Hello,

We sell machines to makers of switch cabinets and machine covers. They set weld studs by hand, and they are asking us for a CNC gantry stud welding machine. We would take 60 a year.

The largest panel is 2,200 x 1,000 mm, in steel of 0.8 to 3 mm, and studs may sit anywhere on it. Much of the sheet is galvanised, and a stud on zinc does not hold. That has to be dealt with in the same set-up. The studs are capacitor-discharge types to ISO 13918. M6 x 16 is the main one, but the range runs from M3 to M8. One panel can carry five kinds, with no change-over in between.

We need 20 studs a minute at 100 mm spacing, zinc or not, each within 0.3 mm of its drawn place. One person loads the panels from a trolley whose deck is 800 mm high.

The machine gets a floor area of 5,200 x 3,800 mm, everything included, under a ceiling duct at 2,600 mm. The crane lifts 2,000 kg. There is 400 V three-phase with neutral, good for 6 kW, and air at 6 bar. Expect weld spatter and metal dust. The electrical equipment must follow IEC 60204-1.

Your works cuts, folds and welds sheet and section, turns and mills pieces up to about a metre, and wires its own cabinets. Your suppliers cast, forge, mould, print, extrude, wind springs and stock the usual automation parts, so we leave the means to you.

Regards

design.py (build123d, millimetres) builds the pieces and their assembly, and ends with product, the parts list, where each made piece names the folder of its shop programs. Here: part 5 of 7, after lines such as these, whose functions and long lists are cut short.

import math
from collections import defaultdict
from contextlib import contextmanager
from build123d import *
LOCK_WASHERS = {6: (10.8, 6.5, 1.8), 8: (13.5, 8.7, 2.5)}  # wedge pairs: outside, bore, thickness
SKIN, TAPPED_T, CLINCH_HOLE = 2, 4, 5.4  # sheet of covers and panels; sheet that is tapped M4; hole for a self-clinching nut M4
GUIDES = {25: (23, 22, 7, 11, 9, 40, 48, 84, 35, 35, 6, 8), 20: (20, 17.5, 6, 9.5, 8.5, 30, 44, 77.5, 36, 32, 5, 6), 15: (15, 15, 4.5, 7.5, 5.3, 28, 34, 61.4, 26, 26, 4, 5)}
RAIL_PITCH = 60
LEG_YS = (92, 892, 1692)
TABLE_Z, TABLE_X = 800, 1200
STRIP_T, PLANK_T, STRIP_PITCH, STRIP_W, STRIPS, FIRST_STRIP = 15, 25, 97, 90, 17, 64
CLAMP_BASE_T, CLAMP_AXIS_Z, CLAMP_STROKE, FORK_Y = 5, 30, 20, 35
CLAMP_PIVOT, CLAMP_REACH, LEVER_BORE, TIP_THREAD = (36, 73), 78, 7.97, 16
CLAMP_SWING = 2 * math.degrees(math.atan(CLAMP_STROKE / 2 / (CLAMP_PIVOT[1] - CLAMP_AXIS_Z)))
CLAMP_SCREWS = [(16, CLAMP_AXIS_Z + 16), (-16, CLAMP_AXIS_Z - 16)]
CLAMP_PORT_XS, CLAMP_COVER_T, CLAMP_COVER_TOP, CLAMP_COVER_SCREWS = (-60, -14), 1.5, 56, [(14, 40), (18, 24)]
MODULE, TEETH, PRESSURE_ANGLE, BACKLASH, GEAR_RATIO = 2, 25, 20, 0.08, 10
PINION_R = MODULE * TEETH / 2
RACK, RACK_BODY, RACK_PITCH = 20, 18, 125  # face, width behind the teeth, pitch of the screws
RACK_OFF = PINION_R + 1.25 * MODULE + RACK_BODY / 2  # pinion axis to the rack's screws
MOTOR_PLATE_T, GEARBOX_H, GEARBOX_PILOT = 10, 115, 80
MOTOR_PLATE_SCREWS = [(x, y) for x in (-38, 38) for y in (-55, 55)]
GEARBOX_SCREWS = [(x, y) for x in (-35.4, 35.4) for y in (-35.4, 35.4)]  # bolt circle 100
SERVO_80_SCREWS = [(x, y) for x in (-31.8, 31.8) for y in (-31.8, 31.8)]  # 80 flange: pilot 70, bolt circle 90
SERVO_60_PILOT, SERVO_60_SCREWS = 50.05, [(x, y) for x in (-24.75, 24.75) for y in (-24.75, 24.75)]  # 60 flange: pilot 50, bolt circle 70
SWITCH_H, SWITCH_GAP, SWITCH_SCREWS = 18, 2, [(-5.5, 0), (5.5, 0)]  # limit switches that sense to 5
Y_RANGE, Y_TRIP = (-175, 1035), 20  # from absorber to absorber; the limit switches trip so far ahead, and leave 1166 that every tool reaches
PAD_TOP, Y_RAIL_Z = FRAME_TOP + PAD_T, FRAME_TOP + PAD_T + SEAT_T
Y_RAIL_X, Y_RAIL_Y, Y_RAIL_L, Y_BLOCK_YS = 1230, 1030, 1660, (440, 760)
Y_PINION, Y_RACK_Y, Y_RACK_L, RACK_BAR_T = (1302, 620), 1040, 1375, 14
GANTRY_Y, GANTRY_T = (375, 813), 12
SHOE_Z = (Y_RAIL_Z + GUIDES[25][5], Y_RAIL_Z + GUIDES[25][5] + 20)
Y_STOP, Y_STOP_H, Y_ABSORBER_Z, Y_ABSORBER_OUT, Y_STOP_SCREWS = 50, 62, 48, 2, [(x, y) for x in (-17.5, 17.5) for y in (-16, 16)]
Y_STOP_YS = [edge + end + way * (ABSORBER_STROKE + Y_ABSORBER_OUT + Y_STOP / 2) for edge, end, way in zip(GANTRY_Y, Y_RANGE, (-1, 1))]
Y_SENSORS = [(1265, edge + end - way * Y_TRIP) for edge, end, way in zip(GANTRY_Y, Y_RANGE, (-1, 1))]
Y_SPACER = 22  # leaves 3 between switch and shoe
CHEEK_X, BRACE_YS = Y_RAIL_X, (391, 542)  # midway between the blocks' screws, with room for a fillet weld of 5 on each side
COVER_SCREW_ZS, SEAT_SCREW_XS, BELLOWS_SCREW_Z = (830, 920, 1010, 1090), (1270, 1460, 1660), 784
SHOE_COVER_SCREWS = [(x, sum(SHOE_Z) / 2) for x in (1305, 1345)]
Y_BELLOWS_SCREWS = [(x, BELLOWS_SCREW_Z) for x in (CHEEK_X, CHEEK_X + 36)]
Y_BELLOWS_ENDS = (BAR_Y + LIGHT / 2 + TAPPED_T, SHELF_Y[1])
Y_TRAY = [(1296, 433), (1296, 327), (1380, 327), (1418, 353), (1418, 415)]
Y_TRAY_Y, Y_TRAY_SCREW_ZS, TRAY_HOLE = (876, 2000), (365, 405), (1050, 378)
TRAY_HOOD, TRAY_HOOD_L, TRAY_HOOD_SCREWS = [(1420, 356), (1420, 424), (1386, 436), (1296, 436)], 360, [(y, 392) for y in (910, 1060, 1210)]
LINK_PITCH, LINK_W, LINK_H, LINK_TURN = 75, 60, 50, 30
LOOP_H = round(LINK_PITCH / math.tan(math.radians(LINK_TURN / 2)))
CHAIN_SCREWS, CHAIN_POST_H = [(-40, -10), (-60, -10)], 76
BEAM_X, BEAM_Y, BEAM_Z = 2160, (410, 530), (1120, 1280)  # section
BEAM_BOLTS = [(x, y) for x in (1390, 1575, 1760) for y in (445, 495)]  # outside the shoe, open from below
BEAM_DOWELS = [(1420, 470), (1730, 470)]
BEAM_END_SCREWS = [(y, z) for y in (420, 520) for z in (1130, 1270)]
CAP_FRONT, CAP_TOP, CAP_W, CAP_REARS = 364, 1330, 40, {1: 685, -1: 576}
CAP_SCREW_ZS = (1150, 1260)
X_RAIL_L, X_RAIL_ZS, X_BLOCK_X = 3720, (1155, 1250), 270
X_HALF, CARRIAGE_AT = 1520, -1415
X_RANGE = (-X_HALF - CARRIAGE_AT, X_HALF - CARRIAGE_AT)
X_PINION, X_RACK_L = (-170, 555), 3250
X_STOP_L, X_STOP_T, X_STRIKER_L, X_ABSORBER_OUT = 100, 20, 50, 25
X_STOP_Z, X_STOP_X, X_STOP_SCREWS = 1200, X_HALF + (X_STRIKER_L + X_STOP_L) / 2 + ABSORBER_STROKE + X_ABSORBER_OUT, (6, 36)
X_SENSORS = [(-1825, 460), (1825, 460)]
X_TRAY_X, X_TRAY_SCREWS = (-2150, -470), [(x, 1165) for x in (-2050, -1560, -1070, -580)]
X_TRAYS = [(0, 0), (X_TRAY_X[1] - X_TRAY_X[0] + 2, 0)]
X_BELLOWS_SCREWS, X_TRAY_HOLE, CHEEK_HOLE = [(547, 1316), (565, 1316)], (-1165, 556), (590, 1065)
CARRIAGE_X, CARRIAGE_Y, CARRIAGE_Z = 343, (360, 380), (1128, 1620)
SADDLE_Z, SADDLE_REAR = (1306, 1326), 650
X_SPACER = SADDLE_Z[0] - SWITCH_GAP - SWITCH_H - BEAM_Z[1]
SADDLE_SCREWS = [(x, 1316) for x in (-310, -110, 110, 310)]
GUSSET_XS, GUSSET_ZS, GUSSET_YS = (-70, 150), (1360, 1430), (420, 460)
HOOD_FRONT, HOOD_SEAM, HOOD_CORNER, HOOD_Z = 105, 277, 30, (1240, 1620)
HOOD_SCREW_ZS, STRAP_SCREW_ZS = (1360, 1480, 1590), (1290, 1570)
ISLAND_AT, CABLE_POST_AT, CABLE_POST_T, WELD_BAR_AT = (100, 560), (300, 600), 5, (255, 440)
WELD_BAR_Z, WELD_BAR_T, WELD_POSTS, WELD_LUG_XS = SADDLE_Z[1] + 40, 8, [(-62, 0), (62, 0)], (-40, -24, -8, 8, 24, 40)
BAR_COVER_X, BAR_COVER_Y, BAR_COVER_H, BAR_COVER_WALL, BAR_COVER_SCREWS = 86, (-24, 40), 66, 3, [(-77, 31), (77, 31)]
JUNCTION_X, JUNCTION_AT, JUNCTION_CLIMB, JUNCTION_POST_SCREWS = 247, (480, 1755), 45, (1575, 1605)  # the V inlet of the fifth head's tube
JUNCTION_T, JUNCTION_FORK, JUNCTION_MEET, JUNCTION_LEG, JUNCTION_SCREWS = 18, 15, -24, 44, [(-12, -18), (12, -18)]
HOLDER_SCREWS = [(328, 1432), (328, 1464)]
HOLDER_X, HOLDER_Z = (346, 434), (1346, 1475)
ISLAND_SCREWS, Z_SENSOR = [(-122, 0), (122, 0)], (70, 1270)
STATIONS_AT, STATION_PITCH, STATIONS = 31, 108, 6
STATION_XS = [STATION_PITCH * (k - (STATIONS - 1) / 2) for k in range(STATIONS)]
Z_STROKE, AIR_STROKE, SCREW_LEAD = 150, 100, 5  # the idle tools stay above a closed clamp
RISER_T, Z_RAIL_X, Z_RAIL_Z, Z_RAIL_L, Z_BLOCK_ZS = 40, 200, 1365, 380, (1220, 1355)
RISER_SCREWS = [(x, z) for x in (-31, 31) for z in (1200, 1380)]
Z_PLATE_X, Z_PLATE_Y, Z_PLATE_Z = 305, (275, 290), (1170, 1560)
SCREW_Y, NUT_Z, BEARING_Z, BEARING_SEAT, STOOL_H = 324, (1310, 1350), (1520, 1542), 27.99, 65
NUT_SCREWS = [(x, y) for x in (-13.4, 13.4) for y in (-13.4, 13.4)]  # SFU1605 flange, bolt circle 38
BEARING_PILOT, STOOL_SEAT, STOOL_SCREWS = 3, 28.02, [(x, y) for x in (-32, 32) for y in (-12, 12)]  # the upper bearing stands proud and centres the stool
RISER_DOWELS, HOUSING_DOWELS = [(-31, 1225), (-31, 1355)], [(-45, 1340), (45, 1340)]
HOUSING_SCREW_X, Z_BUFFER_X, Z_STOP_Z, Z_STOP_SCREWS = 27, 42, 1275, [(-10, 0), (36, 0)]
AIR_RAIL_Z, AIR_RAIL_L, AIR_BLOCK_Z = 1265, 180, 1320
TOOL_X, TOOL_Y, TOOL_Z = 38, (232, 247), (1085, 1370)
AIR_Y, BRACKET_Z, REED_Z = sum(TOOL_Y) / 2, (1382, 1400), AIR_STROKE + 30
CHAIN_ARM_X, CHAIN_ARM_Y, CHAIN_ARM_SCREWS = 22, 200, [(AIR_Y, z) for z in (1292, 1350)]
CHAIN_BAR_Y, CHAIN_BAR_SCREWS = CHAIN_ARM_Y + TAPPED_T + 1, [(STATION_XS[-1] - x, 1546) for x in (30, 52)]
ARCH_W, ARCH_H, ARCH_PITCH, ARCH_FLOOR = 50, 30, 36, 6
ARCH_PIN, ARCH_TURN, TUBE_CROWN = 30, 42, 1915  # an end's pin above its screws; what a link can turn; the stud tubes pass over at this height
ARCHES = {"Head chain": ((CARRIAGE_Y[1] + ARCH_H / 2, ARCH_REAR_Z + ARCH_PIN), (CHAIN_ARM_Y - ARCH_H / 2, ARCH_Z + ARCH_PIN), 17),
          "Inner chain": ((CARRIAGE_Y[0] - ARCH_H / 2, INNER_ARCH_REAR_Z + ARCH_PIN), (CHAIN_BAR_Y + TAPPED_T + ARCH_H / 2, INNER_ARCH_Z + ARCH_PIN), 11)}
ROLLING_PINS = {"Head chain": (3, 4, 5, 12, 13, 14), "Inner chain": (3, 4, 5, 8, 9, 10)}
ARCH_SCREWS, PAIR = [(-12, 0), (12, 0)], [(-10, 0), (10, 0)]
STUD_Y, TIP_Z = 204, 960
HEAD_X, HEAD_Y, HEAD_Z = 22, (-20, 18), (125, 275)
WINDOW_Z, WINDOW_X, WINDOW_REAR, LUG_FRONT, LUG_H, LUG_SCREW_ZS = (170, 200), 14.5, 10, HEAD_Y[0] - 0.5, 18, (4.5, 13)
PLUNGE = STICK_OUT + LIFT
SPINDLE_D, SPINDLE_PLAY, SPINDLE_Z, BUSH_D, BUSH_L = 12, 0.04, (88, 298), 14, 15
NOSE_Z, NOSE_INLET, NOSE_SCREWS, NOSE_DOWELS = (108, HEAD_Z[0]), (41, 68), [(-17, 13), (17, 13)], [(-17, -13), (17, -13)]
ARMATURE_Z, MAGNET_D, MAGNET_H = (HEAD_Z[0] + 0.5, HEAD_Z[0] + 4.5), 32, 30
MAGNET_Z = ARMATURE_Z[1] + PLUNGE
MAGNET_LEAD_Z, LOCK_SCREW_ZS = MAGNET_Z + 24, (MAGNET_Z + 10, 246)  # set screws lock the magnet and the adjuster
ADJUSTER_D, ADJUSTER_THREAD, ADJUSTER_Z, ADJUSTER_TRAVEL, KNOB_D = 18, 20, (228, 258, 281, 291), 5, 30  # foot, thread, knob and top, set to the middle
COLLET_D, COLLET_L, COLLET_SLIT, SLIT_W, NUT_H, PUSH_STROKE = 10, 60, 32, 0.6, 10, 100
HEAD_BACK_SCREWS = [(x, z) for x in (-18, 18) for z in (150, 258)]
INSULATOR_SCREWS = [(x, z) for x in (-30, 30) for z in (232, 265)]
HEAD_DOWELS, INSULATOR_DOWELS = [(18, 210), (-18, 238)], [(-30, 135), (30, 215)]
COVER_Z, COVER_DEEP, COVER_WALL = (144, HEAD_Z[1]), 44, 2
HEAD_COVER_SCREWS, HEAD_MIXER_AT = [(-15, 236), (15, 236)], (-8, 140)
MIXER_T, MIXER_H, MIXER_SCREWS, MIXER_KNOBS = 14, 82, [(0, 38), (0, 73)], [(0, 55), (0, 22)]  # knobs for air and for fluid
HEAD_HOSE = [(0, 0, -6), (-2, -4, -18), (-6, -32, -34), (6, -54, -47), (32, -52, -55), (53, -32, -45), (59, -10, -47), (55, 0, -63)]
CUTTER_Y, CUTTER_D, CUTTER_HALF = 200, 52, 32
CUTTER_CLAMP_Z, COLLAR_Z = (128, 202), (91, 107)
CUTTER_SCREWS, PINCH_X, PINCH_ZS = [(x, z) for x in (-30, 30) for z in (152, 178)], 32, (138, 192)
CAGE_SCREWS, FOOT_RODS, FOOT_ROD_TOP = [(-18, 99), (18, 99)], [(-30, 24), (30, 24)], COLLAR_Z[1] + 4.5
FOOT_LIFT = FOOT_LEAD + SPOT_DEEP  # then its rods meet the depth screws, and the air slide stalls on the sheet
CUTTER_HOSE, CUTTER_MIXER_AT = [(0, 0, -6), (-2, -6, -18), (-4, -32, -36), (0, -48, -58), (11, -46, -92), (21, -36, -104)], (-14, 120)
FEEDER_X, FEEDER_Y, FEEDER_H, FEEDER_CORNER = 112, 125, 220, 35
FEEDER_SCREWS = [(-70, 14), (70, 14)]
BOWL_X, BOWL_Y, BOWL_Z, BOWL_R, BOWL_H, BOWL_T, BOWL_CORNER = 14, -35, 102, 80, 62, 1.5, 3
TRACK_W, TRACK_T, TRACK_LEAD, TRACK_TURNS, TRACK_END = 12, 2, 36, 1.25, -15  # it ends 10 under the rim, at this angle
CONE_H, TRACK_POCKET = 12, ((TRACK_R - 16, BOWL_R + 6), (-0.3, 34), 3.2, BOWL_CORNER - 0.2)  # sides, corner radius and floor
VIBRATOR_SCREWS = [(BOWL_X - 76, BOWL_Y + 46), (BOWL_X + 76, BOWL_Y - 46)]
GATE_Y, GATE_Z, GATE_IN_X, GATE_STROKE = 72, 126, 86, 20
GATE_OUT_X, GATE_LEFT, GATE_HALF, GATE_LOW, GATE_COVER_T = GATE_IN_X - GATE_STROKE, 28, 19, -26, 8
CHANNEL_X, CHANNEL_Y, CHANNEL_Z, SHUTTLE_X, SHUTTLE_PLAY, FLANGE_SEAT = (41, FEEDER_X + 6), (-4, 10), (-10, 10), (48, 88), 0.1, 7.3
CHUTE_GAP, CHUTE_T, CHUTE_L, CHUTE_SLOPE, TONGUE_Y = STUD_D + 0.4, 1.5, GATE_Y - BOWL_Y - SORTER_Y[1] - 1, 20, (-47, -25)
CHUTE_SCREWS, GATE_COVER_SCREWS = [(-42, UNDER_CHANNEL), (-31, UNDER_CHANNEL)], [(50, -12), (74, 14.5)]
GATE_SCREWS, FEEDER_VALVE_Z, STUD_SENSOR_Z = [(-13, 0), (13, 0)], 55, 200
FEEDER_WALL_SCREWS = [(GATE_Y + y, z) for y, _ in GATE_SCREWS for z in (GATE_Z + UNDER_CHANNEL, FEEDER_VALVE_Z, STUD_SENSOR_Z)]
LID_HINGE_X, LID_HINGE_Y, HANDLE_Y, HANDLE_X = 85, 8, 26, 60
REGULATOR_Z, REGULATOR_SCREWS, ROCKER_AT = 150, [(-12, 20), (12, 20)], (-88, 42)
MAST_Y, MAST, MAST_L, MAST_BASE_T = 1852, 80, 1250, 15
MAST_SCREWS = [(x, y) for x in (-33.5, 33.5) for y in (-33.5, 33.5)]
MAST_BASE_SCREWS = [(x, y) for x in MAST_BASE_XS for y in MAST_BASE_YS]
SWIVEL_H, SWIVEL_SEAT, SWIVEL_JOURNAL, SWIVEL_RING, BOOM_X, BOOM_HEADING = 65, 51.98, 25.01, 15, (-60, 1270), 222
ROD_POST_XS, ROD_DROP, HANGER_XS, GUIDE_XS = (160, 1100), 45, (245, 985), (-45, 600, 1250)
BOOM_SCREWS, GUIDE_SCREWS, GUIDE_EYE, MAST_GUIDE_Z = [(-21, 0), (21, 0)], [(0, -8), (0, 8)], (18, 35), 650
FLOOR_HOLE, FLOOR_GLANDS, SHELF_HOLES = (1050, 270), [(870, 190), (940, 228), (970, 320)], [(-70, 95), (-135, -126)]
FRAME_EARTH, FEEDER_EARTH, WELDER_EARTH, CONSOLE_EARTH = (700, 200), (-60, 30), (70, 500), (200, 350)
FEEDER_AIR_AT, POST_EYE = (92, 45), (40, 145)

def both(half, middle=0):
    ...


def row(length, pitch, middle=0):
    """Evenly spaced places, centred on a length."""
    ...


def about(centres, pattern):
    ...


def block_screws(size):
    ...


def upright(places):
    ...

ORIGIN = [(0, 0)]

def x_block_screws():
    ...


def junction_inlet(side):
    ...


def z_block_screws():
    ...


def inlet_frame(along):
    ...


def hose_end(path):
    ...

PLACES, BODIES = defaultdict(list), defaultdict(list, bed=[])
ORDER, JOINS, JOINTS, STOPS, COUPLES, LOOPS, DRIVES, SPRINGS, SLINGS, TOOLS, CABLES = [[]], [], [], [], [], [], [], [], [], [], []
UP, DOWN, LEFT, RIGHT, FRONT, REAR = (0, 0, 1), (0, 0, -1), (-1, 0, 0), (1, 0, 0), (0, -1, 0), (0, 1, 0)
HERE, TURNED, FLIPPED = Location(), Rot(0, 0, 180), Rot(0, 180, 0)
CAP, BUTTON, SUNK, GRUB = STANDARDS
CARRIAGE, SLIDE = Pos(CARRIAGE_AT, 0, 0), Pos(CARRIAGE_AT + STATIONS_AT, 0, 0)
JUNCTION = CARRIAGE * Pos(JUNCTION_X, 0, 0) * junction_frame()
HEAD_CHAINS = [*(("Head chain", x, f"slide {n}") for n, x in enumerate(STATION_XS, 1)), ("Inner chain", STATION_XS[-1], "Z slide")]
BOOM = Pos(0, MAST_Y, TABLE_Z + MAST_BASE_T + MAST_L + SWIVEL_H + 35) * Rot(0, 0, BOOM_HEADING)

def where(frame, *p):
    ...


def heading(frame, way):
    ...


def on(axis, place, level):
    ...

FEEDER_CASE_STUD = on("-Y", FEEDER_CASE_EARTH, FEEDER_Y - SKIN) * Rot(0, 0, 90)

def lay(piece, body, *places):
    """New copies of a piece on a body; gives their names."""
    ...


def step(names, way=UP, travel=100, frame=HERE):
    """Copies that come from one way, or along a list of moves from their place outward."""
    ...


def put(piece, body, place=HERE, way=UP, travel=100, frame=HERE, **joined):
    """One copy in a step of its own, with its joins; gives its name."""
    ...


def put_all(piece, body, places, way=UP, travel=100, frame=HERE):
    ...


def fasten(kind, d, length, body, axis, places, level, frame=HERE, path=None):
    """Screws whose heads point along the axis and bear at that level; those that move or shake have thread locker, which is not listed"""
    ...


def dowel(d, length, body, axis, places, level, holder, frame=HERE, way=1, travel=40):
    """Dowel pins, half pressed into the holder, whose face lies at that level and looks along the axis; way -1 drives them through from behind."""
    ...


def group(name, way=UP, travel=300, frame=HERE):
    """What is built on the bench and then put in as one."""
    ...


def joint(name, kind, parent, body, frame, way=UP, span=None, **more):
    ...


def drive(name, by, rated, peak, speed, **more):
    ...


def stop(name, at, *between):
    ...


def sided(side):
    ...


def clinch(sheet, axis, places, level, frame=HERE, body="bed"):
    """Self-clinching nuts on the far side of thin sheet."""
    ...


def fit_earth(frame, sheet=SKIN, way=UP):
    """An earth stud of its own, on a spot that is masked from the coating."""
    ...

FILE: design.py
def lever_frame(frame):
    return frame * Pos(CLAMP_PIVOT[0], 0, CLAMP_PIVOT[1]) * Rot(0, -CLAMP_SWING, 0)


def fit_clamp(n, frame):
    rod, arm, lever = f"clamp {n}", f"clamp lever {n}", lever_frame(frame)
    pin = (CLAMP_PIVOT[0] + CLAMP_STROKE / 2, CLAMP_AXIS_Z)
    with group(f"air clamp {n}"):
        put("Clamp fork", "bed", frame=frame, weld=[put("Clamp base", "bed", frame=frame)])
        cylinder = step(lay("Clamp cylinder", "bed", frame) + lay("Clamp rod", rod, frame), LEFT, 70, frame)
        fasten(CAP, 5, 12, "bed", "+X", CLAMP_SCREWS, 3, frame)
        put("Clamp cover", "bed", frame=frame)
        for axis, level in zip(("-Y", "+Y"), both(FORK_Y + CLAMP_COVER_T)):
            fasten(CAP, 3, 6, "bed", axis, CLAMP_COVER_SCREWS, level, frame)
        crank = put("Clamp lever", arm, lever)
        put("Lever pin", arm, on("+Y", CLAMP_PIVOT, -FORK_Y), REAR, 75, frame, press=[crank])
        put("Clevis pin", rod, on("+Y", pin, -9), REAR, 45, frame, press=cylinder[1:])
        put("Clamp tip", arm, Pos(CLAMP_REACH, 0, -CLAMP_PIVOT[1]), DOWN, 20, lever)
        put("Earth lug", arm, Pos(CLAMP_REACH - 16, 0, 9), UP, 20, lever)
        fasten(CAP, 5, 12, arm, "+Z", [(CLAMP_REACH - 16, 0)], 11, lever)
    fasten(CAP, 6, 30, "bed", "+Z", [(0, y) for y in both(STRIP_PITCH / 2)], CLAMP_BASE_T, frame)
    joint(rod, "slide", "bed", rod, frame * Pos(0, 0, CLAMP_AXIS_Z), LEFT, (0, CLAMP_STROKE))
    joint(arm, "hinge", "bed", arm, lever, REAR)
    LOOPS.append({"type": "slot", "between": [arm, rod], "at": where(frame, pin[0], 0, pin[1]), "axis": heading(frame, REAR), "along": heading(lever * Rot(0, CLAMP_SWING / 2, 0), DOWN)})
    drive(rod, cylinder, 415, 415, 100)


def fit_limits(axis, body, places, level, spacer, screw_length):
    put_all(f"{axis} switch spacer", body, [Pos(*p, level) for p in places], UP, 40)
    put_all("Proximity switch", body, [Pos(*p, level + spacer) for p in places], UP, 40)
    fasten(CAP, 3, screw_length, body, "+Z", about(places, SWITCH_SCREWS), level + spacer + SWITCH_H - 3.5)


def pour_seat(piece, body, place, on_copy):
    """Gives the place back, for the rail."""
    seat = lay(piece, body, place)
    ORDER[-1].append({"put": seat, "in_place": "poured"})
    JOINS.append([*seat, on_copy, "glue"])
    return place


def fit_y_ways():
    high = GUIDES[25][1] - GUIDES[25][4]
    for side in (-1, 1):
        x, along = side * Y_RAIL_X, Rot(0, 0, 90)
        put("Y rail", "bed", pour_seat("Y rail seat", "bed", Pos(x, Y_RAIL_Y, Y_RAIL_Z) * along, f"Rail pad-{1 + (side > 0)}"))
        fasten(CAP, 6, 25, "bed", "+Z", [(x, y) for y in row(Y_RAIL_L, RAIL_PITCH, Y_RAIL_Y)], Y_RAIL_Z + high)
        for y in Y_BLOCK_YS[::-1]:
            put("Y block", "gantry", Pos(x, y, Y_RAIL_Z) * along, FRONT, y - 120)
        rack_x = side * (Y_PINION[0] - RACK_OFF)
        put("Y rack", "bed", Pos(rack_x, Y_RACK_Y, PAD_TOP + RACK_BAR_T) * Rot(0, 0, -90 * side))
        fasten(CAP, 6, 25, "bed", "+Z", [(rack_x, y) for y in row(Y_RACK_L, RACK_PITCH, Y_RACK_Y)], PAD_TOP + RACK_BAR_T + RACK - 7)
        for y, way, end in zip(Y_STOP_YS, (1, -1), Y_RANGE):
            frame = Pos(x, y, PAD_TOP) * sided(way)
            with group(f"Y stop {side:+} {way:+}", (side, 0, 0)):
                put("Y stop", "bed", frame)
                absorber = put("Y absorber", "bed", on("+Y", (0, Y_ABSORBER_Z), Y_STOP / 2 + Y_ABSORBER_OUT), REAR, 80, frame)
                put("Y absorber nut", "bed", on("-Y", (0, Y_ABSORBER_Z), -Y_STOP / 2), FRONT, 30, frame)
            fasten(CAP, 6, 60, "bed", "+Z", Y_STOP_SCREWS, Y_STOP_H - 13, frame)
            if side > 0:
                stop("Y", end, absorber, "Right shoe-1")
    fit_limits("Y", "bed", Y_SENSORS, PAD_TOP, Y_SPACER, 45)
    with group("Y chain tray", RIGHT):
        clinch(put("Y chain tray", "bed"), "-X", TRAY_HOOD_SCREWS, Y_TRAY[-1][0] - SKIN)
    fasten(BUTTON, 6, 12, "bed", "+X", [(y, z) for y in LEG_YS[1:] for z in Y_TRAY_SCREW_ZS], Y_TRAY[0][0] + SKIN)


def in_mesh(face, rack_copy):
    """The pinion's place, turned so that its teeth lie in the rack's gaps."""
    piece, _, number = rack_copy.rpartition("-")
    bar = PLACES[piece][int(number) - 1]
    centre = (bar.inverse() * face).position
    return bar * Pos(centre) * Rot(0, 0, -90 - math.degrees(centre.X / PINION_R) % (360 / TEETH))


def fit_rack_drive(name, axis, body, frame, rack_copy, sense):
    """Servo, gearbox and pinion on their slotted plate; gives the motor's two parts."""
    pinion, rotor, face = f"{name} pinion", f"{name} rotor", frame * Pos(0, 0, MOTOR_PLATE_T)
    top, shaft = face * Pos(0, 0, GEARBOX_H), in_mesh(face, rack_copy)
    with group(f"{name} drive", UP, 70):
        gearbox = step(lay("Gearbox housing", body, face) + lay("Gearbox output", pinion, shaft) + lay("Gearbox input", rotor, face))
        put("Motor plate", body, frame, DOWN)
        fasten(CAP, 6, 12, body, "-Z", GEARBOX_SCREWS, 6.5, frame)
        put("Shaft key", pinion, HERE, RIGHT, 20, shaft)
        wheel = put("Pinion", pinion, shaft, DOWN)
        put("Pinion washer", pinion, face * Pos(0, 0, -59), DOWN)
        put("Small lock washer", pinion, face * on("-Z", (0, 0), -59), DOWN)
        fasten(CAP, 6, 16, pinion, "-Z", ORIGIN, -59 - LOCK_WASHERS[6][2], face)
        motor = step(lay("Servo case", body, top) + lay("Servo rotor", rotor, top))
        fasten(CAP, 5, 16, body, "+Z", SERVO_80_SCREWS, 7, top)
    fasten(CAP, 6, 25, body, "+Z", MOTOR_PLATE_SCREWS, 0, face)
    JOINS.append([gearbox[2], motor[1], "clamp"])
    joint(pinion, "hinge", body, pinion, face)
    joint(rotor, "hinge", body, rotor, top)
    COUPLES.append({"follows": pinion, "drive": axis, "ratio": sense * math.degrees(1 / PINION_R), "between": [wheel, rack_copy]})
    COUPLES.append({"follows": rotor, "drive": pinion, "ratio": GEAR_RATIO, "between": [gearbox[2], gearbox[1]], "unit": True})
    return motor


def fit_gantry():
    for side, hand in ((-1, "Left"), (1, "Right")):
        with group(f"{hand.lower()} gantry side", (side, 0, 0)):
            shoe = put(f"{hand} shoe", "gantry")
            cheek = put("Cheek", "gantry", Pos(side * CHEEK_X, 0, 0), weld=[shoe])
            braces = [put("Brace", "gantry", Pos(0, y, 0) * sided(side), weld=[shoe, cheek]) for y in BRACE_YS]
            seat = put("Beam seat", "gantry", Pos(0, 0, BEAM_Z[0] - GANTRY_T / 2) * (HERE if side > 0 else FLIPPED), weld=[cheek, *braces])
        fasten(CAP, 6, 20, "gantry", "+Z", about([(side * Y_RAIL_X, y) for y in Y_BLOCK_YS], block_screws(25)), SHOE_Z[1] - 6.5, path=[(0, 0, 420)])
        dowel(6, 20, "gantry", "+Z", [(side * x, y) for x, y in BEAM_DOWELS], BEAM_Z[0], seat)
        motor = fit_rack_drive(f"{hand.lower()} Y", "Y", "gantry", Pos(side * Y_PINION[0], Y_PINION[1], SHOE_Z[1]), f"Y rack-{1 + (side > 0)}", side)
    joint("Y", "slide", "bed", "gantry", Pos(0, sum(Y_BLOCK_YS) / 2, Y_RAIL_Z), REAR, Y_RANGE)
    drive("Y", motor, 1800, 5400, 667)  # two servos in step, each 2.39 N m x 10 x 0.94 on a radius of 25; only the right one is named
    put("Beam", "gantry")
    for side in (-1, 1):
        fasten(CAP, 8, 25, "gantry", "-Z", [(side * x, y) for x, y in BEAM_BOLTS], BEAM_Z[0] - GANTRY_T, path=[(0, 0, -450)])
    for z in X_RAIL_ZS:
        put("X rail", "gantry", pour_seat("X rail seat", "gantry", on("-Y", (0, z), BEAM_Y[0]), "Beam-1"), FRONT)
        fasten(CAP, 5, 25, "gantry", "-Y", [(x, z) for x in row(X_RAIL_L, RAIL_PITCH)], BEAM_Y[0] - 9)
        for x in both(X_BLOCK_X, CARRIAGE_AT)[::-1]:
            put("X block", "carriage", on("-Y", (x, z), BEAM_Y[0]), LEFT, x + X_RAIL_L / 2 + 60)
    rack_y = X_PINION[1] - RACK_OFF
    put("X rack", "gantry", Pos(X_PINION[0], rack_y, BEAM_Z[1]))
    fasten(CAP, 6, 25, "gantry", "+Z", [(x, rack_y) for x in row(X_RACK_L, RACK_PITCH, X_PINION[0])], BEAM_Z[1] + RACK - 7)
    fit_limits("X", "gantry", X_SENSORS, BEAM_Z[1], X_SPACER, 25)
    for side, hand, end in zip((-1, 1), ("Left", "Right"), X_RANGE):
        frame = Pos(side * X_STOP_X, BEAM_Y[0], X_STOP_Z) * (HERE if side > 0 else FLIPPED)
        mouth = frame * on("-X", (-X_STOP_T / 2, 0), -X_STOP_L / 2)
        with group(f"{hand.lower()} X stop", FRONT):
            put("X stop", "gantry", frame)
            stop("X", end, put("X absorber", "gantry", Pos(0, 0, X_ABSORBER_OUT), frame=mouth), "X striker-1")
            put("X absorber nut", "gantry", frame=mouth)
        fasten(CAP, 6, 25, "gantry", "-Y", [(x, 0) for x in X_STOP_SCREWS], 6.5 - X_STOP_T, frame)
        put(f"{hand} beam end", "gantry", Pos(side * (BEAM_X + GANTRY_T / 2), 0, 0), (side, 0, 0))
        fasten(CAP, 6, 25, "gantry", "+X" if side > 0 else "-X", BEAM_END_SCREWS, side * (BEAM_X + GANTRY_T))
    for x, _ in X_TRAYS:
        put("X chain tray", "gantry", Pos(x, 0, 0), REAR)
    fasten(BUTTON, 5, 10, "gantry", "+Y", about(X_TRAYS, X_TRAY_SCREWS), BEAM_Y[1] + SKIN)


def fit_carriage():
    front, car = CARRIAGE_Y[0], "carriage"
    with group("carriage frame", FRONT):
        put("Carriage plate", car, CARRIAGE)
        put("Saddle", car, CARRIAGE, REAR)
        put_all("Saddle gusset", car, [Pos(x, 0, 0) for x in GUSSET_XS], frame=CARRIAGE)
        fasten(CAP, 6, 25, car, "-Y", SADDLE_SCREWS + [(x, z) for x in GUSSET_XS for z in GUSSET_ZS], front + 6.5, CARRIAGE)
        fasten(CAP, 6, 25, car, "-Z", [(x, y) for x in GUSSET_XS for y in GUSSET_YS], SADDLE_Z[0] + 6.5, CARRIAGE)
        striker = CARRIAGE * Pos(0, CARRIAGE_Y[1], X_STOP_Z) * Rot(180, 0, 0)
        put("X striker", car, striker, REAR)
        fasten(CAP, 6, 30, car, "-Y", PAIR, -18.5, striker)
    fasten(CAP, 5, 20, car, "-Y", x_block_screws(), front + 5.5, CARRIAGE)
    joint("X", "slide", "gantry", car, CARRIAGE * Pos(0, BEAM_Y[0], X_STOP_Z), RIGHT, X_RANGE)
    drive("X", fit_rack_drive("X", "X", car, CARRIAGE * Pos(*X_PINION, SADDLE_Z[1]) * Rot(0, 0, -90), "X rack-1", -1), 900, 2700, 667)
    for n, x in enumerate(both(Z_RAIL_X), 1):
        frame = SLIDE * Pos(x, 0, 0)
        dowel(6, 20, car, "-Y", RISER_DOWELS, front, "Carriage plate-1", frame)
        with group(f"riser {n}", FRONT):
            put("Riser", car, frame)
            put_all("Z block", car, [on("+Y", (0, z), Z_PLATE_Y[1]) * Rot(0, 0, 90) for z in Z_BLOCK_ZS], FRONT, 50, frame)
            fasten(CAP, 5, 40, car, "+Y", z_block_screws(), front - 5.5, frame)
        fasten(CAP, 6, 45, car, "-Y", RISER_SCREWS, front - RISER_T + 6.5, frame)
    put("Proximity switch", car, CARRIAGE * on("-Y", Z_SENSOR, front), FRONT)
    fasten(CAP, 3, 20, car, "-Y", about([Z_SENSOR], SWITCH_SCREWS), front - SWITCH_H + 3.5, CARRIAGE)


def fit_z_slide():
    z, rotor, (front, rear), axis = "Z slide", "Z rotor", Z_PLATE_Y, SLIDE * Pos(0, SCREW_Y, 0)
    shoulder, top = axis * Pos(0, 0, BEARING_Z[1] + BEARING_PILOT - 16), axis * Pos(0, 0, BEARING_Z[1] + STOOL_H) * Rot(0, 0, 90)
    with group("Z unit", UP, 420):
        put("Z plate", z, SLIDE)
        put_all("Z rail", z, [on("+Y", (x, Z_RAIL_Z), rear) * Rot(0, 0, 90) for x in both(Z_RAIL_X)], REAR, 50, SLIDE)
        fasten(CAP, 5, 20, z, "+Y", [(x, v) for x in both(Z_RAIL_X) for v in row(Z_RAIL_L, RAIL_PITCH, Z_RAIL_Z)], rear + 9, SLIDE)
        put_all("Cylinder bracket", z, [Pos(x, AIR_Y, 0) for x in STATION_XS], FRONT, 50, SLIDE)
        fasten(CAP, 5, 25, z, "+Y", about([(x, sum(BRACKET_Z) / 2) for x in STATION_XS], PAIR), rear, SLIDE)
        housing = put("Bearing block", z, axis, REAR)
        fasten(CAP, 6, 20, z, "-Y", [(x, sum(BEARING_Z) / 2) for x in both(Z_BUFFER_X)], front + 6.5, SLIDE)
        for place in (shoulder, shoulder * Pos(0, 0, 8)):
            outer, inner = step(lay("Screw bearing outer", z, place) + lay("Screw bearing inner", rotor, place))
            JOINS.extend([[outer, housing, "press"], [inner, "Ball screw-1", "press"]])
        with group("Z screw", DOWN, 420):
            step(lay("Ball screw", rotor, shoulder) + lay("Ball nut", "carriage", axis * Pos(0, 0, NUT_Z[1])))
            put("Nut housing", "carriage", axis, DOWN)
            fasten(CAP, 5, 20, "carriage", "+Z", NUT_SCREWS, NUT_Z[1] + 10, axis)
            stop("Z", -Z_STROKE, put("Buffer", "carriage", axis * on("+Z", (Z_BUFFER_X, 0), NUT_Z[1])), housing)
            stop("Z", 0, put("Buffer", "carriage", axis * on("-Z", (Z_BUFFER_X, 0), NUT_Z[0]), DOWN, 20), "Z stop-1")
        put("Lock nut", rotor, shoulder * Pos(0, 0, 16))
        put("Motor stool", z, axis * Pos(0, 0, BEARING_Z[1]))
        fasten(CAP, 6, 70, z, "+Z", STOOL_SCREWS, BEARING_Z[1] + STOOL_H - 6.5, axis)
        put("Coupling", rotor, shoulder * Pos(0, 0, 29), clamp=["Ball screw-1", "Z servo rotor-1"])
        motor = step(lay("Z servo case", z, top) + lay("Z servo rotor", rotor, top))
        fasten(CAP, 5, 20, z, "+Z", SERVO_60_SCREWS, 7, top)
    dowel(6, 20, "carriage", "-Y", HOUSING_DOWELS, CARRIAGE_Y[0], "Carriage plate-1", SLIDE, -1)
    fasten(CAP, 6, 50, "carriage", "-Y", [(x, sum(NUT_Z) / 2) for x in both(HOUSING_SCREW_X)], SCREW_Y - 2, SLIDE, [(0, -150, 0)])
    put("Z stop", z, SLIDE * Pos(0, rear, Z_STOP_Z), DOWN, 200)
    fasten(CAP, 6, 20, z, "-Y", about([(0, Z_STOP_Z)], Z_STOP_SCREWS), front + 6.5, SLIDE)
    joint("Z", "slide", "carriage", z, axis * Pos(0, 0, NUT_Z[1]), UP, (-Z_STROKE, 0))
    joint(rotor, "hinge", z, rotor, shoulder)
    COUPLES.append({"follows": rotor, "drive": "Z", "ratio": 360 / SCREW_LEAD, "between": ["Ball screw-1", "Ball nut-1"], "unit": True})
    drive("Z", motor, 1430, 4300, 250, brake=True)  # 1.27 N m x 0.9 on a lead of 5


def fit_sprayer(piece, body, frame, path):
    """A mixer block with its needle valves, jointed hose and nozzle."""
    outlet = frame * Pos(-MIXER_T / 2, 0, 0)
    with group(f"sprayer of {body}", [(-2, 0, 0), (0, -150, 0)]):
        step(lay("Mixer", body, frame) + lay("Flow valve", body, *[frame * on("-X", p, -MIXER_T) for p in MIXER_KNOBS]))
        step(lay(piece, body, outlet) + lay("Nozzle", body, outlet * hose_end(path)), DOWN, 20)
    fasten(CAP, 4, 16, body, "-X", MIXER_SCREWS, 4.5 - MIXER_T, frame, [(-23, 0, 0), (0, -150, 0)])

def fit_head(n, slide, head):
    spindle, pusher, top = f"plunge {n}", f"pusher {n}", head * Pos(0, 0, SPINDLE_Z[1])
    with group(f"welding head {n}", FRONT):
        body = put("Head body", slide, head)
        magnet = put("Lift magnet", slide, head * Pos(0, 0, MAGNET_Z), DOWN)
        fasten(GRUB, 5, 8, slide, "+X", [(0, LOCK_SCREW_ZS[0])], MAGNET_D / 2 + 8, head)
        lug = put("Cable lug", spindle, head * Pos(0, 0, WINDOW_Z[0]), FRONT)
        with group(f"spindle {n}", DOWN, 200):
            armature = put("Armature", spindle, head, DOWN, solder=[put("Head spindle", spindle, head)])
        spring = put("Plunge spring", slide, head * Pos(0, 0, WINDOW_Z[0] + LUG_H), UP, 120)
        with group(f"adjuster {n}"):
            put("Spindle bush", slide, head * Pos(0, 0, ADJUSTER_Z[0]), DOWN, press=[put("Spring adjuster", slide, head)])
        fasten(GRUB, 5, 10, slide, "+X", [(0, LOCK_SCREW_ZS[1])], (ADJUSTER_D - SPINDLE_PLAY) / 2 + 10, head)
        with group(f"head nose {n}", DOWN):
            nose = put("Head nose", slide, head)
            put("Spindle bush", slide, head * Pos(0, 0, NOSE_Z[1] - BUSH_L), press=[nose])
            dowel(4, 10, slide, "+Z", NOSE_DOWELS, NOSE_Z[1], nose, head)
        fasten(CAP, 4, 25, slide, "-Z", NOSE_SCREWS, NOSE_Z[0], head)
        fasten(GRUB, 5, 10, spindle, "-Y", [(0, WINDOW_Z[0] + LUG_SCREW_ZS[0])], (SPINDLE_PLAY - SPINDLE_D) / 2 - 10, head)
        pad = head * on("-Y", (0, WINDOW_Z[0] + LUG_SCREW_ZS[1]), LUG_FRONT) * Rot(0, 0, -90)
        put("Weld lug", spindle, HERE, UP, 20, pad)
        fasten(BUTTON, 5, 12, spindle, "+Z", ORIGIN, 2, pad)
        put("Feed piece", spindle, head, DOWN)
        with group(f"collet {n}", DOWN):
            TOOLS.append({"on": put("Collet", spindle, head), "at": where(head), "payload_kg": 0.015})  # the heaviest stud for which a station can be tooled
            put("Collet nut", spindle, head)
        with group(f"stud pusher {n}", UP, 190):
            drive(pusher, step(lay("Pusher cylinder", spindle, top) + lay("Pusher rod", pusher, top)), 109, 121, 500)
            put("Pusher", pusher, head, DOWN)  # set on the rod for the stud's stick-out, with thread locker that is not listed
        put("Head cover", slide, head, FRONT)
        put("Tube fitting", slide, HERE, UP, 20, head * inlet_frame(NOSE_INLET[1]))
        fasten(CAP, 4, 10, slide, "-Y", HEAD_COVER_SCREWS, HEAD_Y[0] - COVER_WALL, head)
        with group(f"insulator {n}", REAR):
            insulator = put("Insulator", slide, head)
            dowel(4, 10, slide, "-Y", HEAD_DOWELS, HEAD_Y[1], insulator, head)
            dowel(4, 10, slide, "+Y", INSULATOR_DOWELS, TOOL_Y[0] - STUD_Y, insulator, head)
        fasten(CAP, 4, 12, slide, "+Y", HEAD_BACK_SCREWS, HEAD_Y[1] + 4, head)
        fit_sprayer("Spray hose", slide, head * Pos(-HEAD_X, *HEAD_MIXER_AT), HEAD_HOSE)
    fasten(CAP, 5, 20, slide, "-Y", INSULATOR_SCREWS, HEAD_Y[1], head)
    joint(spindle, "slide", slide, spindle, head * Pos(0, 0, WINDOW_Z[0]), UP, (0, PLUNGE))
    joint(pusher, "slide", spindle, pusher, top, DOWN, (0, PUSH_STROKE))
    stop(spindle, 0, lug, body)
    stop(spindle, PLUNGE, armature, magnet)
    SPRINGS.append({"copy": spring, "from": [slide, where(head, 0, 0, ADJUSTER_Z[0])], "to": [spindle, where(head, 0, 0, WINDOW_Z[0] + LUG_H)]})


def fit_cutter(slide, tool):
    with group("cutter clamp", FRONT):
        put("Cutter clamp", slide, tool)
        for k, place in enumerate(FOOT_RODS, 1):
            with group(f"depth stop {k}", DOWN, 30):
                put("Depth screw", slide, tool * on("-Z", place, FOOT_ROD_TOP + FOOT_LIFT + 3.5))
                put("Anchor nut", slide, tool * on("-Z", place, CUTTER_CLAMP_Z[0]))
    fasten(CAP, 5, 25, slide, "+Y", CUTTER_SCREWS, TOOL_Y[1] - CUTTER_Y, tool)
    motor = step(lay("Cutter motor", slide, tool) + lay("Cutter rotor", "cutter", tool), DOWN, 140)
    fasten(CAP, 5, 30, slide, "-Y", [(PINCH_X, z) for z in PINCH_ZS], 10 - CUTTER_HALF, tool)
    put("End mill", "cutter", tool, DOWN, 30, clamp=motor[1:])
    with group("cutter foot", DOWN, 110):
        collar = put("Cage collar", slide, tool)
        rods = put_all("Foot rod", "pressure foot", [Pos(*p) for p in FOOT_RODS], UP, 120, tool)
        springs = put_all("Foot spring", slide, [Pos(*p, 2) for p in FOOT_RODS], DOWN, 100, tool)
        put("Pressure foot", "pressure foot", tool, DOWN)
    fasten(CAP, 5, 30, slide, "-Y", [(PINCH_X, sum(COLLAR_Z) / 2)], 10 - CUTTER_HALF, tool)
    put("Chip cage", slide, tool, FRONT)
    fasten(BUTTON, 4, 6, slide, "-Y", CAGE_SCREWS, -CUTTER_HALF - 1, tool)
    fit_sprayer("Blow hose", slide, tool * Pos(-TOOL_X, *CUTTER_MIXER_AT), CUTTER_HOSE)
    JOINS.extend([["Cutter clamp-1", motor[0], "clamp"], [collar, motor[0], "clamp"]])
    joint("cutter", "hinge", slide, "cutter", tool)
    drive("cutter", motor, 0.32, 0.6, 72000)
    joint("pressure foot", "slide", slide, "pressure foot", tool, UP, (0, FOOT_LIFT))
    stop("pressure foot", 0, rods[0], collar)
    stop("pressure foot", FOOT_LIFT, rods[0], "Depth screw-1")
    SPRINGS.extend({"copy": s, "from": [slide, where(tool, *p, COLLAR_Z[0])], "to": ["pressure foot", where(tool, *p, 2)]} for s, p in zip(springs, FOOT_RODS))


def fit_station(n, x):
    slide, frame, cutter = f"slide {n}", SLIDE * Pos(x, 0, 0), n == STATIONS
    upright_on = lambda z: frame * on("-Y", (0, z), Z_PLATE_Y[0]) * Rot(0, 0, 90)
    put("Slide rail", "Z slide", upright_on(AIR_RAIL_Z), FRONT)
    fasten(CAP, 4, 20, "Z slide", "-Y", [(0, z) for z in row(AIR_RAIL_L, RAIL_PITCH, AIR_RAIL_Z)], Z_PLATE_Y[0] - 9.7, frame)
    put("Slide block", slide, upright_on(AIR_BLOCK_Z), DOWN, 180)
    with group(f"tool plate {n}", FRONT):
        put("Cutter plate" if cutter else "Head plate", slide, frame)
        put("Chain arm", slide, frame, RIGHT)
        fasten(CAP, 4, 12, slide, "+X", CHAIN_ARM_SCREWS, CHAIN_ARM_X + TAPPED_T, frame)
    fasten(CAP, 4, 12, slide, "-Y", about([(0, AIR_BLOCK_Z)], block_screws(15)), AIR_Y, frame)
    put("Thin nut", slide, frame * Pos(0, AIR_Y, TOOL_Z[1]), FRONT)
    nose = frame * Pos(0, AIR_Y, BRACKET_Z[1])
    barrel, rod, switch = step(lay("Slide cylinder", "Z slide", nose) + lay("Slide rod", slide, nose) + lay("Reed switch", "Z slide", nose * Pos(0, 0, REED_Z)))
    JOINS.append([switch, barrel, "clamp"])
    drive(slide, [barrel, rod], 158, 188, 300)
    joint(slide, "slide", "Z slide", slide, nose, DOWN, (0, AIR_STROKE))
    if cutter:
        fit_cutter(slide, frame * Pos(0, CUTTER_Y, TIP_Z))
    else:
        fit_head(n, slide, frame * Pos(0, STUD_Y, TIP_Z))


def chain_turns(runs, travel=0):
    """The bend at each pin of a drag chain, from its anchor on, when its other end has travelled so far."""
    laid, rest = divmod(travel, 2 * LINK_PITCH)
    lower, upper, half = runs[0] + int(laid), runs[1] - int(laid) - 1, math.radians(LINK_TURN / 2)
    span, droop = LINK_PITCH / math.sin(half), 0
    for _ in range(4):  # the loop rises and falls with each link, and the upper run slopes to suit
        lean = math.asin((rest - LINK_PITCH - upper * LINK_PITCH * (1 - math.cos(droop))) / span)
        part, droop = LINK_TURN / 2 + math.degrees(lean), math.asin(span * (math.cos(lean) - math.cos(half)) / (upper * LINK_PITCH))
    turns = [0] * lower + [LINK_TURN - part] + [LINK_TURN] * (180 // LINK_TURN - 1) + [part + math.degrees(droop)] + [0] * (upper - 1)
    return [round(turn, 3) for turn in turns]


def fit_drag_chain(axis, base, mover, frame, runs, hanging, way):
    end = frame * Pos(LINK_PITCH * (runs[0] - runs[1]), 0, LOOP_H) * Rot(180 * hanging, 0, 0)
    put("Chain post", mover, Pos(-50, -10, -LINK_H / 2 - CHAIN_POST_H), UP, 60, end)
    parent, pin = base, frame
    with group(f"{axis} drag chain", way, frame=frame):
        put("Chain anchor", base, frame)
        for k, turn in enumerate(chain_turns(runs), 1):
            link, place = f"{axis} link {k}", pin * Rot(0, -turn, 0)
            ORDER[-1].append({"put": lay("Chain link", link, place), "in_place": "opened"})  # the chain is sold snapped together, and is laid in as one
            joint(link, "hinge", parent, link, pin, FRONT, (-turn, LINK_TURN - turn), limp=True)
            parent, pin = link, place * Pos(LINK_PITCH, 0, 0)
        ORDER[-1].append({"put": lay("Chain driver", mover, end), "in_place": "opened"})
    LOOPS.append({"between": [parent, mover], "at": where(pin), "axis": heading(pin, FRONT)})
    fasten(CAP, 5, 12, base, "+Z", CHAIN_SCREWS, 4 - LINK_H / 2, frame)
    put_all("Anchor nut", base, [on("-Z", p, -LINK_H / 2 - SKIN) for p in CHAIN_SCREWS], DOWN, 10, frame)
    fasten(CAP, 5, 90, mover, "+Z", CHAIN_SCREWS, 4 - LINK_H / 2, end)


def arch_turns(piece, travel=0):
    """The bend at each pin of a head chain, from its fixed end up, over the crown and down, when its other end has risen so far."""
    (rear, start), (front, end), links = ARCHES[piece]
    first, last = ROLLING_PINS[piece][0], ROLLING_PINS[piece][-1]
    full = nominal = 2 * math.degrees(math.asin(ARCH_PITCH / (rear - front)))
    crown = [nominal] * (last - first - 5)
    shoulder = lambda bend: [min(bend, full), min(max(bend - full, 0), full), max(bend - 2 * full, 0)]
    behind = ahead = (180 - sum(crown)) / 2
    for _ in range(30):  # bend passes from one shoulder to the other until the end stands in its place
        turns = [0] * (first - 1) + shoulder(behind)[::-1] + crown + shoulder(ahead) + [0] * (links - last)
        leans = [math.radians(sum(turns[:k])) for k in range(1, links + 1)]
        shift = (start + ARCH_PITCH * sum(map(math.cos, leans)) - end - travel) * nominal / (2 * ARCH_PITCH)
        behind, ahead, full = behind + shift, ahead - shift, full + (ARCH_PITCH * sum(map(math.sin, leans)) - rear + front) / 2
    return [round(turn, 3) for turn in turns]


def arch_link(n, k):
    return f"head chain {n} link {k}" if n <= STATIONS else f"inner chain link {k}"


def arch_frames(n):
    """Body and place of chain n's fixed end, of each link and of its last pin; x runs along the chain, z toward the inside of its bend."""
    piece, x, mover = HEAD_CHAINS[n - 1]
    body, pin = "carriage", SLIDE * Plane((x, *ARCHES[piece][0]), UP, FRONT).location
    frames = [(body, pin)]
    for k, turn in enumerate(arch_turns(piece), 1):
        if k in ROLLING_PINS[piece]:
            body = arch_link(n, k) if k < ROLLING_PINS[piece][-1] else mover
        frames.append((body, pin * Rot(0, -turn, 0)))
        pin = frames[-1][1] * Pos(ARCH_PITCH, 0, 0)
    return [*frames, (mover, pin)]


def fit_head_chains():
    """Each station's chain ends on its own slide; the inner one serves the Z slide."""
    put("Chain bar", "Z slide", SLIDE)
    fasten(CAP, 5, 12, "Z slide", "-Y", CHAIN_BAR_SCREWS, Z_PLATE_Y[0] - TAPPED_T, SLIDE)
    for n, (piece, _, mover) in list(enumerate(HEAD_CHAINS, 1))[::-1]:
        frames, over = arch_frames(n), Rot(180 * (piece == "Inner chain"), 0, 0)
        anchor, driver = frames[0][1] * over, frames[-1][1] * TURNED * over
        with group(f"Z chain {n}", UP, 400):
            links = [put("Head chain end", "carriage", anchor), *(lay(piece, link, place)[0] for link, place in frames[1:-1]), *lay("Head chain driver", mover, driver)]
            ORDER[-1] += [{"put": [link], "in_place": "opened"} for link in links[1:]]
        JOINS.extend([links[k], links[k - 1], "linked"] for k in range(1, len(links)) if k not in ROLLING_PINS[piece])  # pin in eye
        for k in ROLLING_PINS[piece][:-1]:
            (parent, _), (link, place), (_, pin), turn = *frames[k - 1:k + 2], arch_turns(piece)[k - 1]
            joint(link, "hinge", parent, link, place, FRONT, (-turn, ARCH_TURN - turn), limp=True)
        LOOPS.append({"between": [link, mover], "at": where(pin), "axis": heading(pin, FRONT)})
        from_above = [(0, 0, -80), (400, 0, 0)] if piece == "Head chain" else None
        for body, end, length, way in (("carriage", anchor, 12, from_above), (mover, driver, 10, None)):
            fasten(BUTTON, 4, length, body, "-Z", about([(-ARCH_PIN, 0)], upright(ARCH_SCREWS)), ARCH_H / 2 - ARCH_FLOOR, end, way)


def cover_tray():
    with group("tray hood", RIGHT):
        put("Tray nose", "bed", Pos(0, Y_TRAY_Y[0], 0), FRONT, weld=[put("Tray hood", "bed")])
    fasten(BUTTON, 4, 8, "bed", "+X", TRAY_HOOD_SCREWS, TRAY_HOOD[0][0])


def cover_gantry():
    for side, hand in ((-1, "Left"), (1, "Right")):
        out, middle = (side, 0, 0), sum(GANTRY_Y) / 2
        with group(f"{hand.lower()} side cover", out, 1000):
            wrap = put("Side cover wrap", "gantry", Pos(0, middle, 0) * sided(side))
            front = put("Side cover front", "gantry", Pos(0, GANTRY_Y[0] - SKIN / 2, 0) * sided(side), FRONT, weld=[wrap])
            back = put("Side cover back", "gantry", Pos(0, GANTRY_Y[1] + SKIN / 2, 0) * sided(side), REAR, weld=[wrap])
            for sheet, axis, level in zip((front, back), ("+Y", "-Y"), GANTRY_Y):
                clinch(sheet, axis, [(side * x, z) for x, z in Y_BELLOWS_SCREWS[1:]], level, body="gantry")
            put("Side cover lid", "gantry", Pos(0, 0, BEAM_Z[0] - SKIN) * (HERE if side > 0 else FLIPPED), weld=[wrap, back])
        edge = [(side * CHEEK_X, z) for z in COVER_SCREW_ZS]
        fasten(BUTTON, 4, 10, "gantry", "-Y", edge + [(side * x, BEAM_Z[0] - GANTRY_T / 2) for x in SEAT_SCREW_XS] + [(side * x, z) for x, z in SHOE_COVER_SCREWS], GANTRY_Y[0] - SKIN)
        fasten(BUTTON, 4, 10, "gantry", "+Y", edge, GANTRY_Y[1] + SKIN)
        with group(f"{hand.lower()} end cap", out):
            put(f"{hand} cap face", "gantry", Pos(side * (BEAM_X + CAP_W - SKIN / 2), 0, 0), out, weld=[put(f"{hand} cap rim", "gantry", Pos(side * BEAM_X, 0, 0))])
        fasten(BUTTON, 4, 10, "gantry", "-Y", [(side * (BEAM_X + GANTRY_T / 2), z) for z in CAP_SCREW_ZS], CAP_FRONT)
    pocket = Pos(1930, GANTRY_Y[0] - SKIN, 950)
    JOINS.append([step(lay("Document frame", "gantry", pocket) + lay("Document pocket", "gantry", pocket), FRONT)[0], "Side cover front-2", "glue"])


def fit_bellows():
    """They stretch and fold between their end frames, and carry no load; "slings" is the nearest word"""
    for side, hand in ((-1, "Left"), (1, "Right")):
        for piece, fixed, moving, way in (("Front way bellows", Y_BELLOWS_ENDS[0], GANTRY_Y[0] - SKIN, 1), ("Rear way bellows", Y_BELLOWS_ENDS[1], GANTRY_Y[1] + SKIN, -1)):
            SLINGS.append([put(piece, "bed" if way > 0 else "gantry", Pos(0, (fixed + moving) / 2, 0) * sided(side), (side, 0, 0), 12), "bed", "gantry"])
            fasten(BUTTON, 4, 6, "bed", "+Y" if way > 0 else "-Y", [(side * x, z) for x, z in Y_BELLOWS_SCREWS], fixed + way * SKIN)
            fasten(BUTTON, 4, 12, "gantry", "-Y" if way > 0 else "+Y", [(side * x, z) for x, z in Y_BELLOWS_SCREWS], moving - way * SKIN)
        fixed, moving = side * BEAM_X, CARRIAGE_AT + side * CARRIAGE_X
        SLINGS.append([put(f"{hand} bellows", "gantry" if side < 0 else "carriage", Pos((fixed + moving) / 2, 0, 0)), "gantry", "carriage"])
        fasten(BUTTON, 4, 10, "gantry", "-X" if side > 0 else "+X", X_BELLOWS_SCREWS, fixed - side * SKIN)
        fasten(BUTTON, 4, 10, "carriage", "+X" if side > 0 else "-X", X_BELLOWS_SCREWS, moving + side * SKIN)


def cover_carriage():
    car = "carriage"
    put("Valve island", car, CARRIAGE * Pos(*ISLAND_AT, SADDLE_Z[1]))
    fasten(CAP, 5, 16, car, "+Z", about([ISLAND_AT], ISLAND_SCREWS), SADDLE_Z[1] + 6, CARRIAGE)
    put("Cable post", car, CARRIAGE * Pos(*CABLE_POST_AT, SADDLE_Z[1]))
    fasten(CAP, 5, 16, car, "+Z", about([CABLE_POST_AT], [(0, -12), (0, 12)]), SADDLE_Z[1] + CABLE_POST_T, CARRIAGE)
    put("Wide grommet", car, on("+X", (0, POST_EYE[1]), POST_EYE[0]), RIGHT, 20, CARRIAGE * Pos(*CABLE_POST_AT, SADDLE_Z[1]), press=["Cable post-1"])
    bar = CARRIAGE * Pos(*WELD_BAR_AT, WELD_BAR_Z)
    put_all("Terminal post", car, [Pos(*p, SADDLE_Z[1] - WELD_BAR_Z) for p in WELD_POSTS], frame=bar)
    put("Weld bar", car, bar)
    fasten(CAP, 8, 20, car, "+Z", WELD_POSTS, WELD_BAR_T, bar)
    put_all("Weld lug", car, [Pos(x, 0, WELD_BAR_T) * Rot(0, 0, -90) for x in WELD_LUG_XS], frame=bar)
    fasten(CAP, 5, 10, car, "+Z", [(x, 0) for x in WELD_LUG_XS], WELD_BAR_T + 2, bar)
    cover = CARRIAGE * Pos(*WELD_BAR_AT, SADDLE_Z[1])
    put("Weld bar cover", car, cover)
    fasten(CAP, 5, 80, car, "+Z", BAR_COVER_SCREWS, BAR_COVER_H, cover)
    with group("tube junction", REAR):
        put("Junction post", car, CARRIAGE * Pos(JUNCTION_X, 0, 0))
        put("Tube junction", car, HERE, REAR, 30, JUNCTION)
        fasten(CAP, 4, 25, car, "+Y", JUNCTION_SCREWS, JUNCTION_T / 2, JUNCTION)
        for port in (HERE, junction_inlet(-1), junction_inlet(1)):
            put("Tube fitting", car, HERE, UP, 20, JUNCTION * port)
    fasten(CAP, 4, 12, car, "+Y", [(JUNCTION_X, z) for z in JUNCTION_POST_SCREWS], CARRIAGE_Y[1] + TAPPED_T, CARRIAGE)
    with group("bottle holder", RIGHT):
        put("Holder floor", car, CARRIAGE, LEFT, weld=[put("Bottle holder", car, CARRIAGE)])
    fasten(BUTTON, 4, 10, car, "+Y", HOLDER_SCREWS, CARRIAGE_Y[1] + SKIN, CARRIAGE)
    put("Spray bottle", car, CARRIAGE * Pos(sum(HOLDER_X) / 2, CARRIAGE_Y[1] + 44, HOLDER_Z[0] + SKIN), UP, 150, rests=["Holder floor-1"])
    for side, axis in ((-1, "-X"), (1, "+X")):
        with group(f"hood side {axis}", (side, 0, 0), 60):
            put("Hood strap", car, CARRIAGE * Pos(side * (CARRIAGE_X - TAPPED_T / 2), 0, 0), (-side, 0, 0), weld=[put("Hood side", car, CARRIAGE * Pos(side * (CARRIAGE_X + SKIN / 2), 0, 0))])
        fasten(BUTTON, 4, 10, car, axis, [(sum(CARRIAGE_Y) / 2, z) for z in HOOD_SCREW_ZS], side * (CARRIAGE_X + SKIN), CARRIAGE)
    with group("hood", FRONT):
        put("Hood rim", car, CARRIAGE * Pos(0, 0, HOOD_Z[1]), weld=[put("Hood", car, CARRIAGE)])
    for side, axis in ((-1, "-X"), (1, "+X")):
        fasten(BUTTON, 4, 6, car, axis, [(HOOD_SEAM - 12, z) for z in STRAP_SCREW_ZS], side * (CARRIAGE_X + SKIN), CARRIAGE)


def fit_regulator(frame):
    parts = [("Regulator", HERE), ("Regulator knob", Pos(0, -27, 0)), ("Regulator gauge", HERE), ("Air coupling", HERE)]
    step([name for piece, place in parts for name in lay(piece, "bed", frame * place)], FRONT, 30, frame)
    fasten(BUTTON, 4, 8, "bed", "+Y", REGULATOR_SCREWS, SKIN, frame)


def fit_escapement(n, gate):
    shuttle, cover, axis_y = f"shuttle {n}", gate * Pos(0, 0, CHANNEL_Z[1]), sum(CHANNEL_Y) / 2
    nose, (inner, outer) = gate * on("-X", (axis_y, 0), GATE_LEFT), both(CHUTE_GAP / 2 + CHUTE_T, GATE_IN_X)
    with group(f"escapement {n}"):
        put("Gate block", "bed", gate)
        put("Shuttle", shuttle, gate)
        put("Small nut", shuttle, gate * on("-X", (axis_y, 0), SHUTTLE_X[0]))  # locks the shuttle where it is set on the rod
        drive(shuttle, step(lay("Gate cylinder", "bed", nose) + lay("Gate rod", shuttle, nose), LEFT), 40, 47, 300)
        put("Gate cover", "bed", cover)
        fasten(CAP, 4, 16, "bed", "+Z", GATE_COVER_SCREWS, GATE_COVER_T, cover)
        put("Tube fitting", "bed", cover * Pos(GATE_OUT_X, 0, GATE_COVER_T))
        put("Air fitting", "bed", gate * on("-Z", (GATE_OUT_X, 0), GATE_LOW), DOWN)
        put_all("Chute rail", "bed", [Pos(x, 0, 0) for x in both((CHUTE_GAP + CHUTE_T) / 2, GATE_IN_X)], frame=gate)
        put("Chute fence", "bed", gate * Pos(outer + CHUTE_T / 2, 0, 0), RIGHT)
        put("Chute wiper", "bed", gate * Pos(inner, 0, 0), LEFT)
        fasten(CAP, 4, 16, "bed", "+X", CHUTE_SCREWS, outer + CHUTE_T, gate)
        put_all("Small nut", "bed", [on("-X", p, inner - CHUTE_T) for p in CHUTE_SCREWS], LEFT, 20, gate)
    joint(shuttle, "slide", "bed", shuttle, nose, DOWN, (0, GATE_STROKE))


def fit_feeder(n, frame):
    lid, bowl = f"feeder lid {n}", frame * Pos(BOWL_X, BOWL_Y, BOWL_Z)
    spiral = bowl * Rot(0, 0, TRACK_END - 360 * TRACK_TURNS)
    with group(f"feeder base {n}"):
        base = put("Feeder base", "bed", frame)
        for axis, level in zip(("+Y", "-Y"), both(FEEDER_Y - 2 * SKIN)):
            clinch(base, axis, FEEDER_SCREWS, level, frame)
        put("Feeder side", "bed", frame, LEFT, weld=[base])
        fit_earth(frame * on("-X", FEEDER_EARTH, FEEDER_X - SKIN))
        fit_escapement(n, frame * Pos(0, GATE_Y, GATE_Z))
        for piece, z in (("Feeder valve", FEEDER_VALVE_Z), ("Stud sensor", STUD_SENSOR_Z)):
            put(piece, "bed", Pos(FEEDER_X - SKIN, GATE_Y, z), REAR, 100, frame)
        fasten(BUTTON, 4, 10, "bed", "+X", FEEDER_WALL_SCREWS, FEEDER_X, frame)
    for hole, level in zip(SHELF_HOLES, (SKIN, 0)):
        put("Grommet", "bed", frame * Pos(*hole, level), UP, 20, press=["Shelf-1"])
    put("Vibrator", "bed", frame * Pos(BOWL_X, BOWL_Y, SKIN), [(0, 0, 30), (0, -180, 0), (0, 0, 260)])
    fasten(CAP, 5, 10, "bed", "+Z", VIBRATOR_SCREWS, SKIN + 3, frame)
    with group(f"bowl {n}", [(0, -50, 0), (0, 0, 130)]):
        dish = put("Feeder bowl", "bed", bowl)
        put("Bowl cone", "bed", spiral * Pos(0, 0, BOWL_T))
        put("Bowl track", "bed", spiral, weld=[dish])
        put("Sorting plate", "bed", bowl, weld=[dish])
    put("Lock washer", "bed", bowl * Pos(0, 0, BOWL_T + CONE_H))
    fasten(CAP, 8, 25, "bed", "+Z", ORIGIN, BOWL_T + CONE_H + LOCK_WASHERS[8][2], bowl)
    with group(f"feeder case {n}"):
        case = put("Feeder case", "bed", frame)
        fit_earth(frame * FEEDER_CASE_STUD)
        flap = put("Feeder lid", lid, frame * Pos(0, 0, FEEDER_H))
        for x in both(LID_HINGE_X):
            hinge = frame * Pos(x, LID_HINGE_Y, FEEDER_H + 5)
            leaves = step(lay("Case leaf", "bed", hinge) + lay("Lid leaf", lid, hinge))
            JOINS.extend([[leaves[0], case, "weld"], [leaves[1], flap, "weld"]])  # spot welds
        put("Grommet", "bed", frame * Pos(GATE_OUT_X, GATE_Y, FEEDER_H), press=[case])
        put("Feeder window", lid, frame * Pos(0, 0, FEEDER_H), DOWN, glue=[flap])
        put("Handle", "bed", frame * Pos(0, HANDLE_Y, FEEDER_H))
        fasten(BUTTON, 4, 10, "bed", "-Z", [(x, HANDLE_Y) for x in both(HANDLE_X)], FEEDER_H - SKIN, frame)
        fit_regulator(frame * Pos(0, -FEEDER_Y, REGULATOR_Z))
    put("Grommet", "bed", on("-Y", FEEDER_AIR_AT, -FEEDER_Y), FRONT, 20, frame, press=[case])
    put("Rocker switch", "bed", frame * Pos(ROCKER_AT[0], -FEEDER_Y, ROCKER_AT[1]), FRONT, 30, snap=[case])
    fasten(BUTTON, 4, 6, "bed", "-Y", FEEDER_SCREWS, -FEEDER_Y, frame)
    fasten(BUTTON, 4, 6, "bed", "+Y", FEEDER_SCREWS, FEEDER_Y, frame)
    joint(lid, "hinge", "bed", lid, hinge, LEFT, (0, 110))


def fit_mast():
    foot = Pos(0, MAST_Y, TABLE_Z)
    top = foot * Pos(0, 0, MAST_BASE_T + MAST_L)
    with group("mast"):
        put("Mast base", "bed", foot)
        put("Mast", "bed", foot * Pos(0, 0, MAST_BASE_T))
        fasten(CAP, 6, 25, "bed", "-Z", MAST_SCREWS, 6.5, foot)
    fasten(CAP, 8, 30, "bed", "+Z", MAST_BASE_SCREWS, MAST_BASE_T, foot)
    with group("swivel"):
        housing = put("Swivel block", "bed", top)
        for z, way in ((0, DOWN), (SWIVEL_H - SWIVEL_RING, UP)):
            outer, inner = step(lay("Swivel bearing outer", "bed", top * Pos(0, 0, z)) + lay("Swivel bearing inner", "boom", top * Pos(0, 0, z)), way)
            JOINS.extend([[outer, housing, "press"], [inner, "Swivel pin-1", "press"]])
        put("Swivel pin", "boom", BOOM * Pos(0, 0, -35))
        put("Large washer", "boom", top * Pos(0, 0, -3), DOWN)
        put("Lock washer", "boom", top * on("-Z", (0, 0), -3), DOWN)
        fasten(CAP, 8, 20, "boom", "-Z", ORIGIN, -3 - LOCK_WASHERS[8][2], top)
    fasten(CAP, 6, 80, "bed", "+Z", MAST_SCREWS, SWIVEL_H, top)
    put("Boom", "boom", BOOM)
    fasten(CAP, 8, 50, "boom", "+Z", BOOM_SCREWS, 20, BOOM)
    with group("festoon", DOWN):
        put("Hanger rod", "boom", BOOM * Pos(0, 0, -ROD_DROP))
        for n, (x, way) in enumerate(zip(HANGER_XS, (LEFT, RIGHT)), 1):
            put("Cable hanger", f"hanger {n}", Pos(x, 0, -ROD_DROP), way, 160, BOOM)
            reach = (ROD_POST_XS[0] + 30, HANGER_XS[1] - 40) if n == 1 else (HANGER_XS[0] + 40, ROD_POST_XS[1] - 30)
            joint(f"hanger {n}", "slide", "boom", f"hanger {n}", BOOM * Pos(x, 0, -ROD_DROP), RIGHT, [end - x for end in reach])
        for x, way in zip(ROD_POST_XS, (LEFT, RIGHT)):
            put("Rod post", "boom", Pos(x, 0, 0), way, 40, BOOM)
        fasten(GRUB, 5, 8, "boom", "-Z", [(x, 0) for x in ROD_POST_XS], -ROD_DROP - 14, BOOM)
    fasten(CAP, 6, 50, "boom", "+Z", [(x, 0) for x in ROD_POST_XS], 20, BOOM)
    guides = [("boom", BOOM * Pos(x, 0, 20) * sided(x)) for x in GUIDE_XS] + [("bed", foot * on("+Y", (0, MAST_BASE_T + MAST_GUIDE_Z), MAST / 2) * Rot(0, 0, 90))]
    for body, frame in guides:
        guide = put("Tube guide", body, frame=frame)
        fasten(BUTTON, 5, 10, body, "+Z", GUIDE_SCREWS, SKIN, frame)
        put("Guide grommet", body, on("+X", (0, GUIDE_EYE[1]), GUIDE_EYE[0]), RIGHT, 20, frame, press=[guide])
    joint("boom", "hinge", "bed", "boom", top)
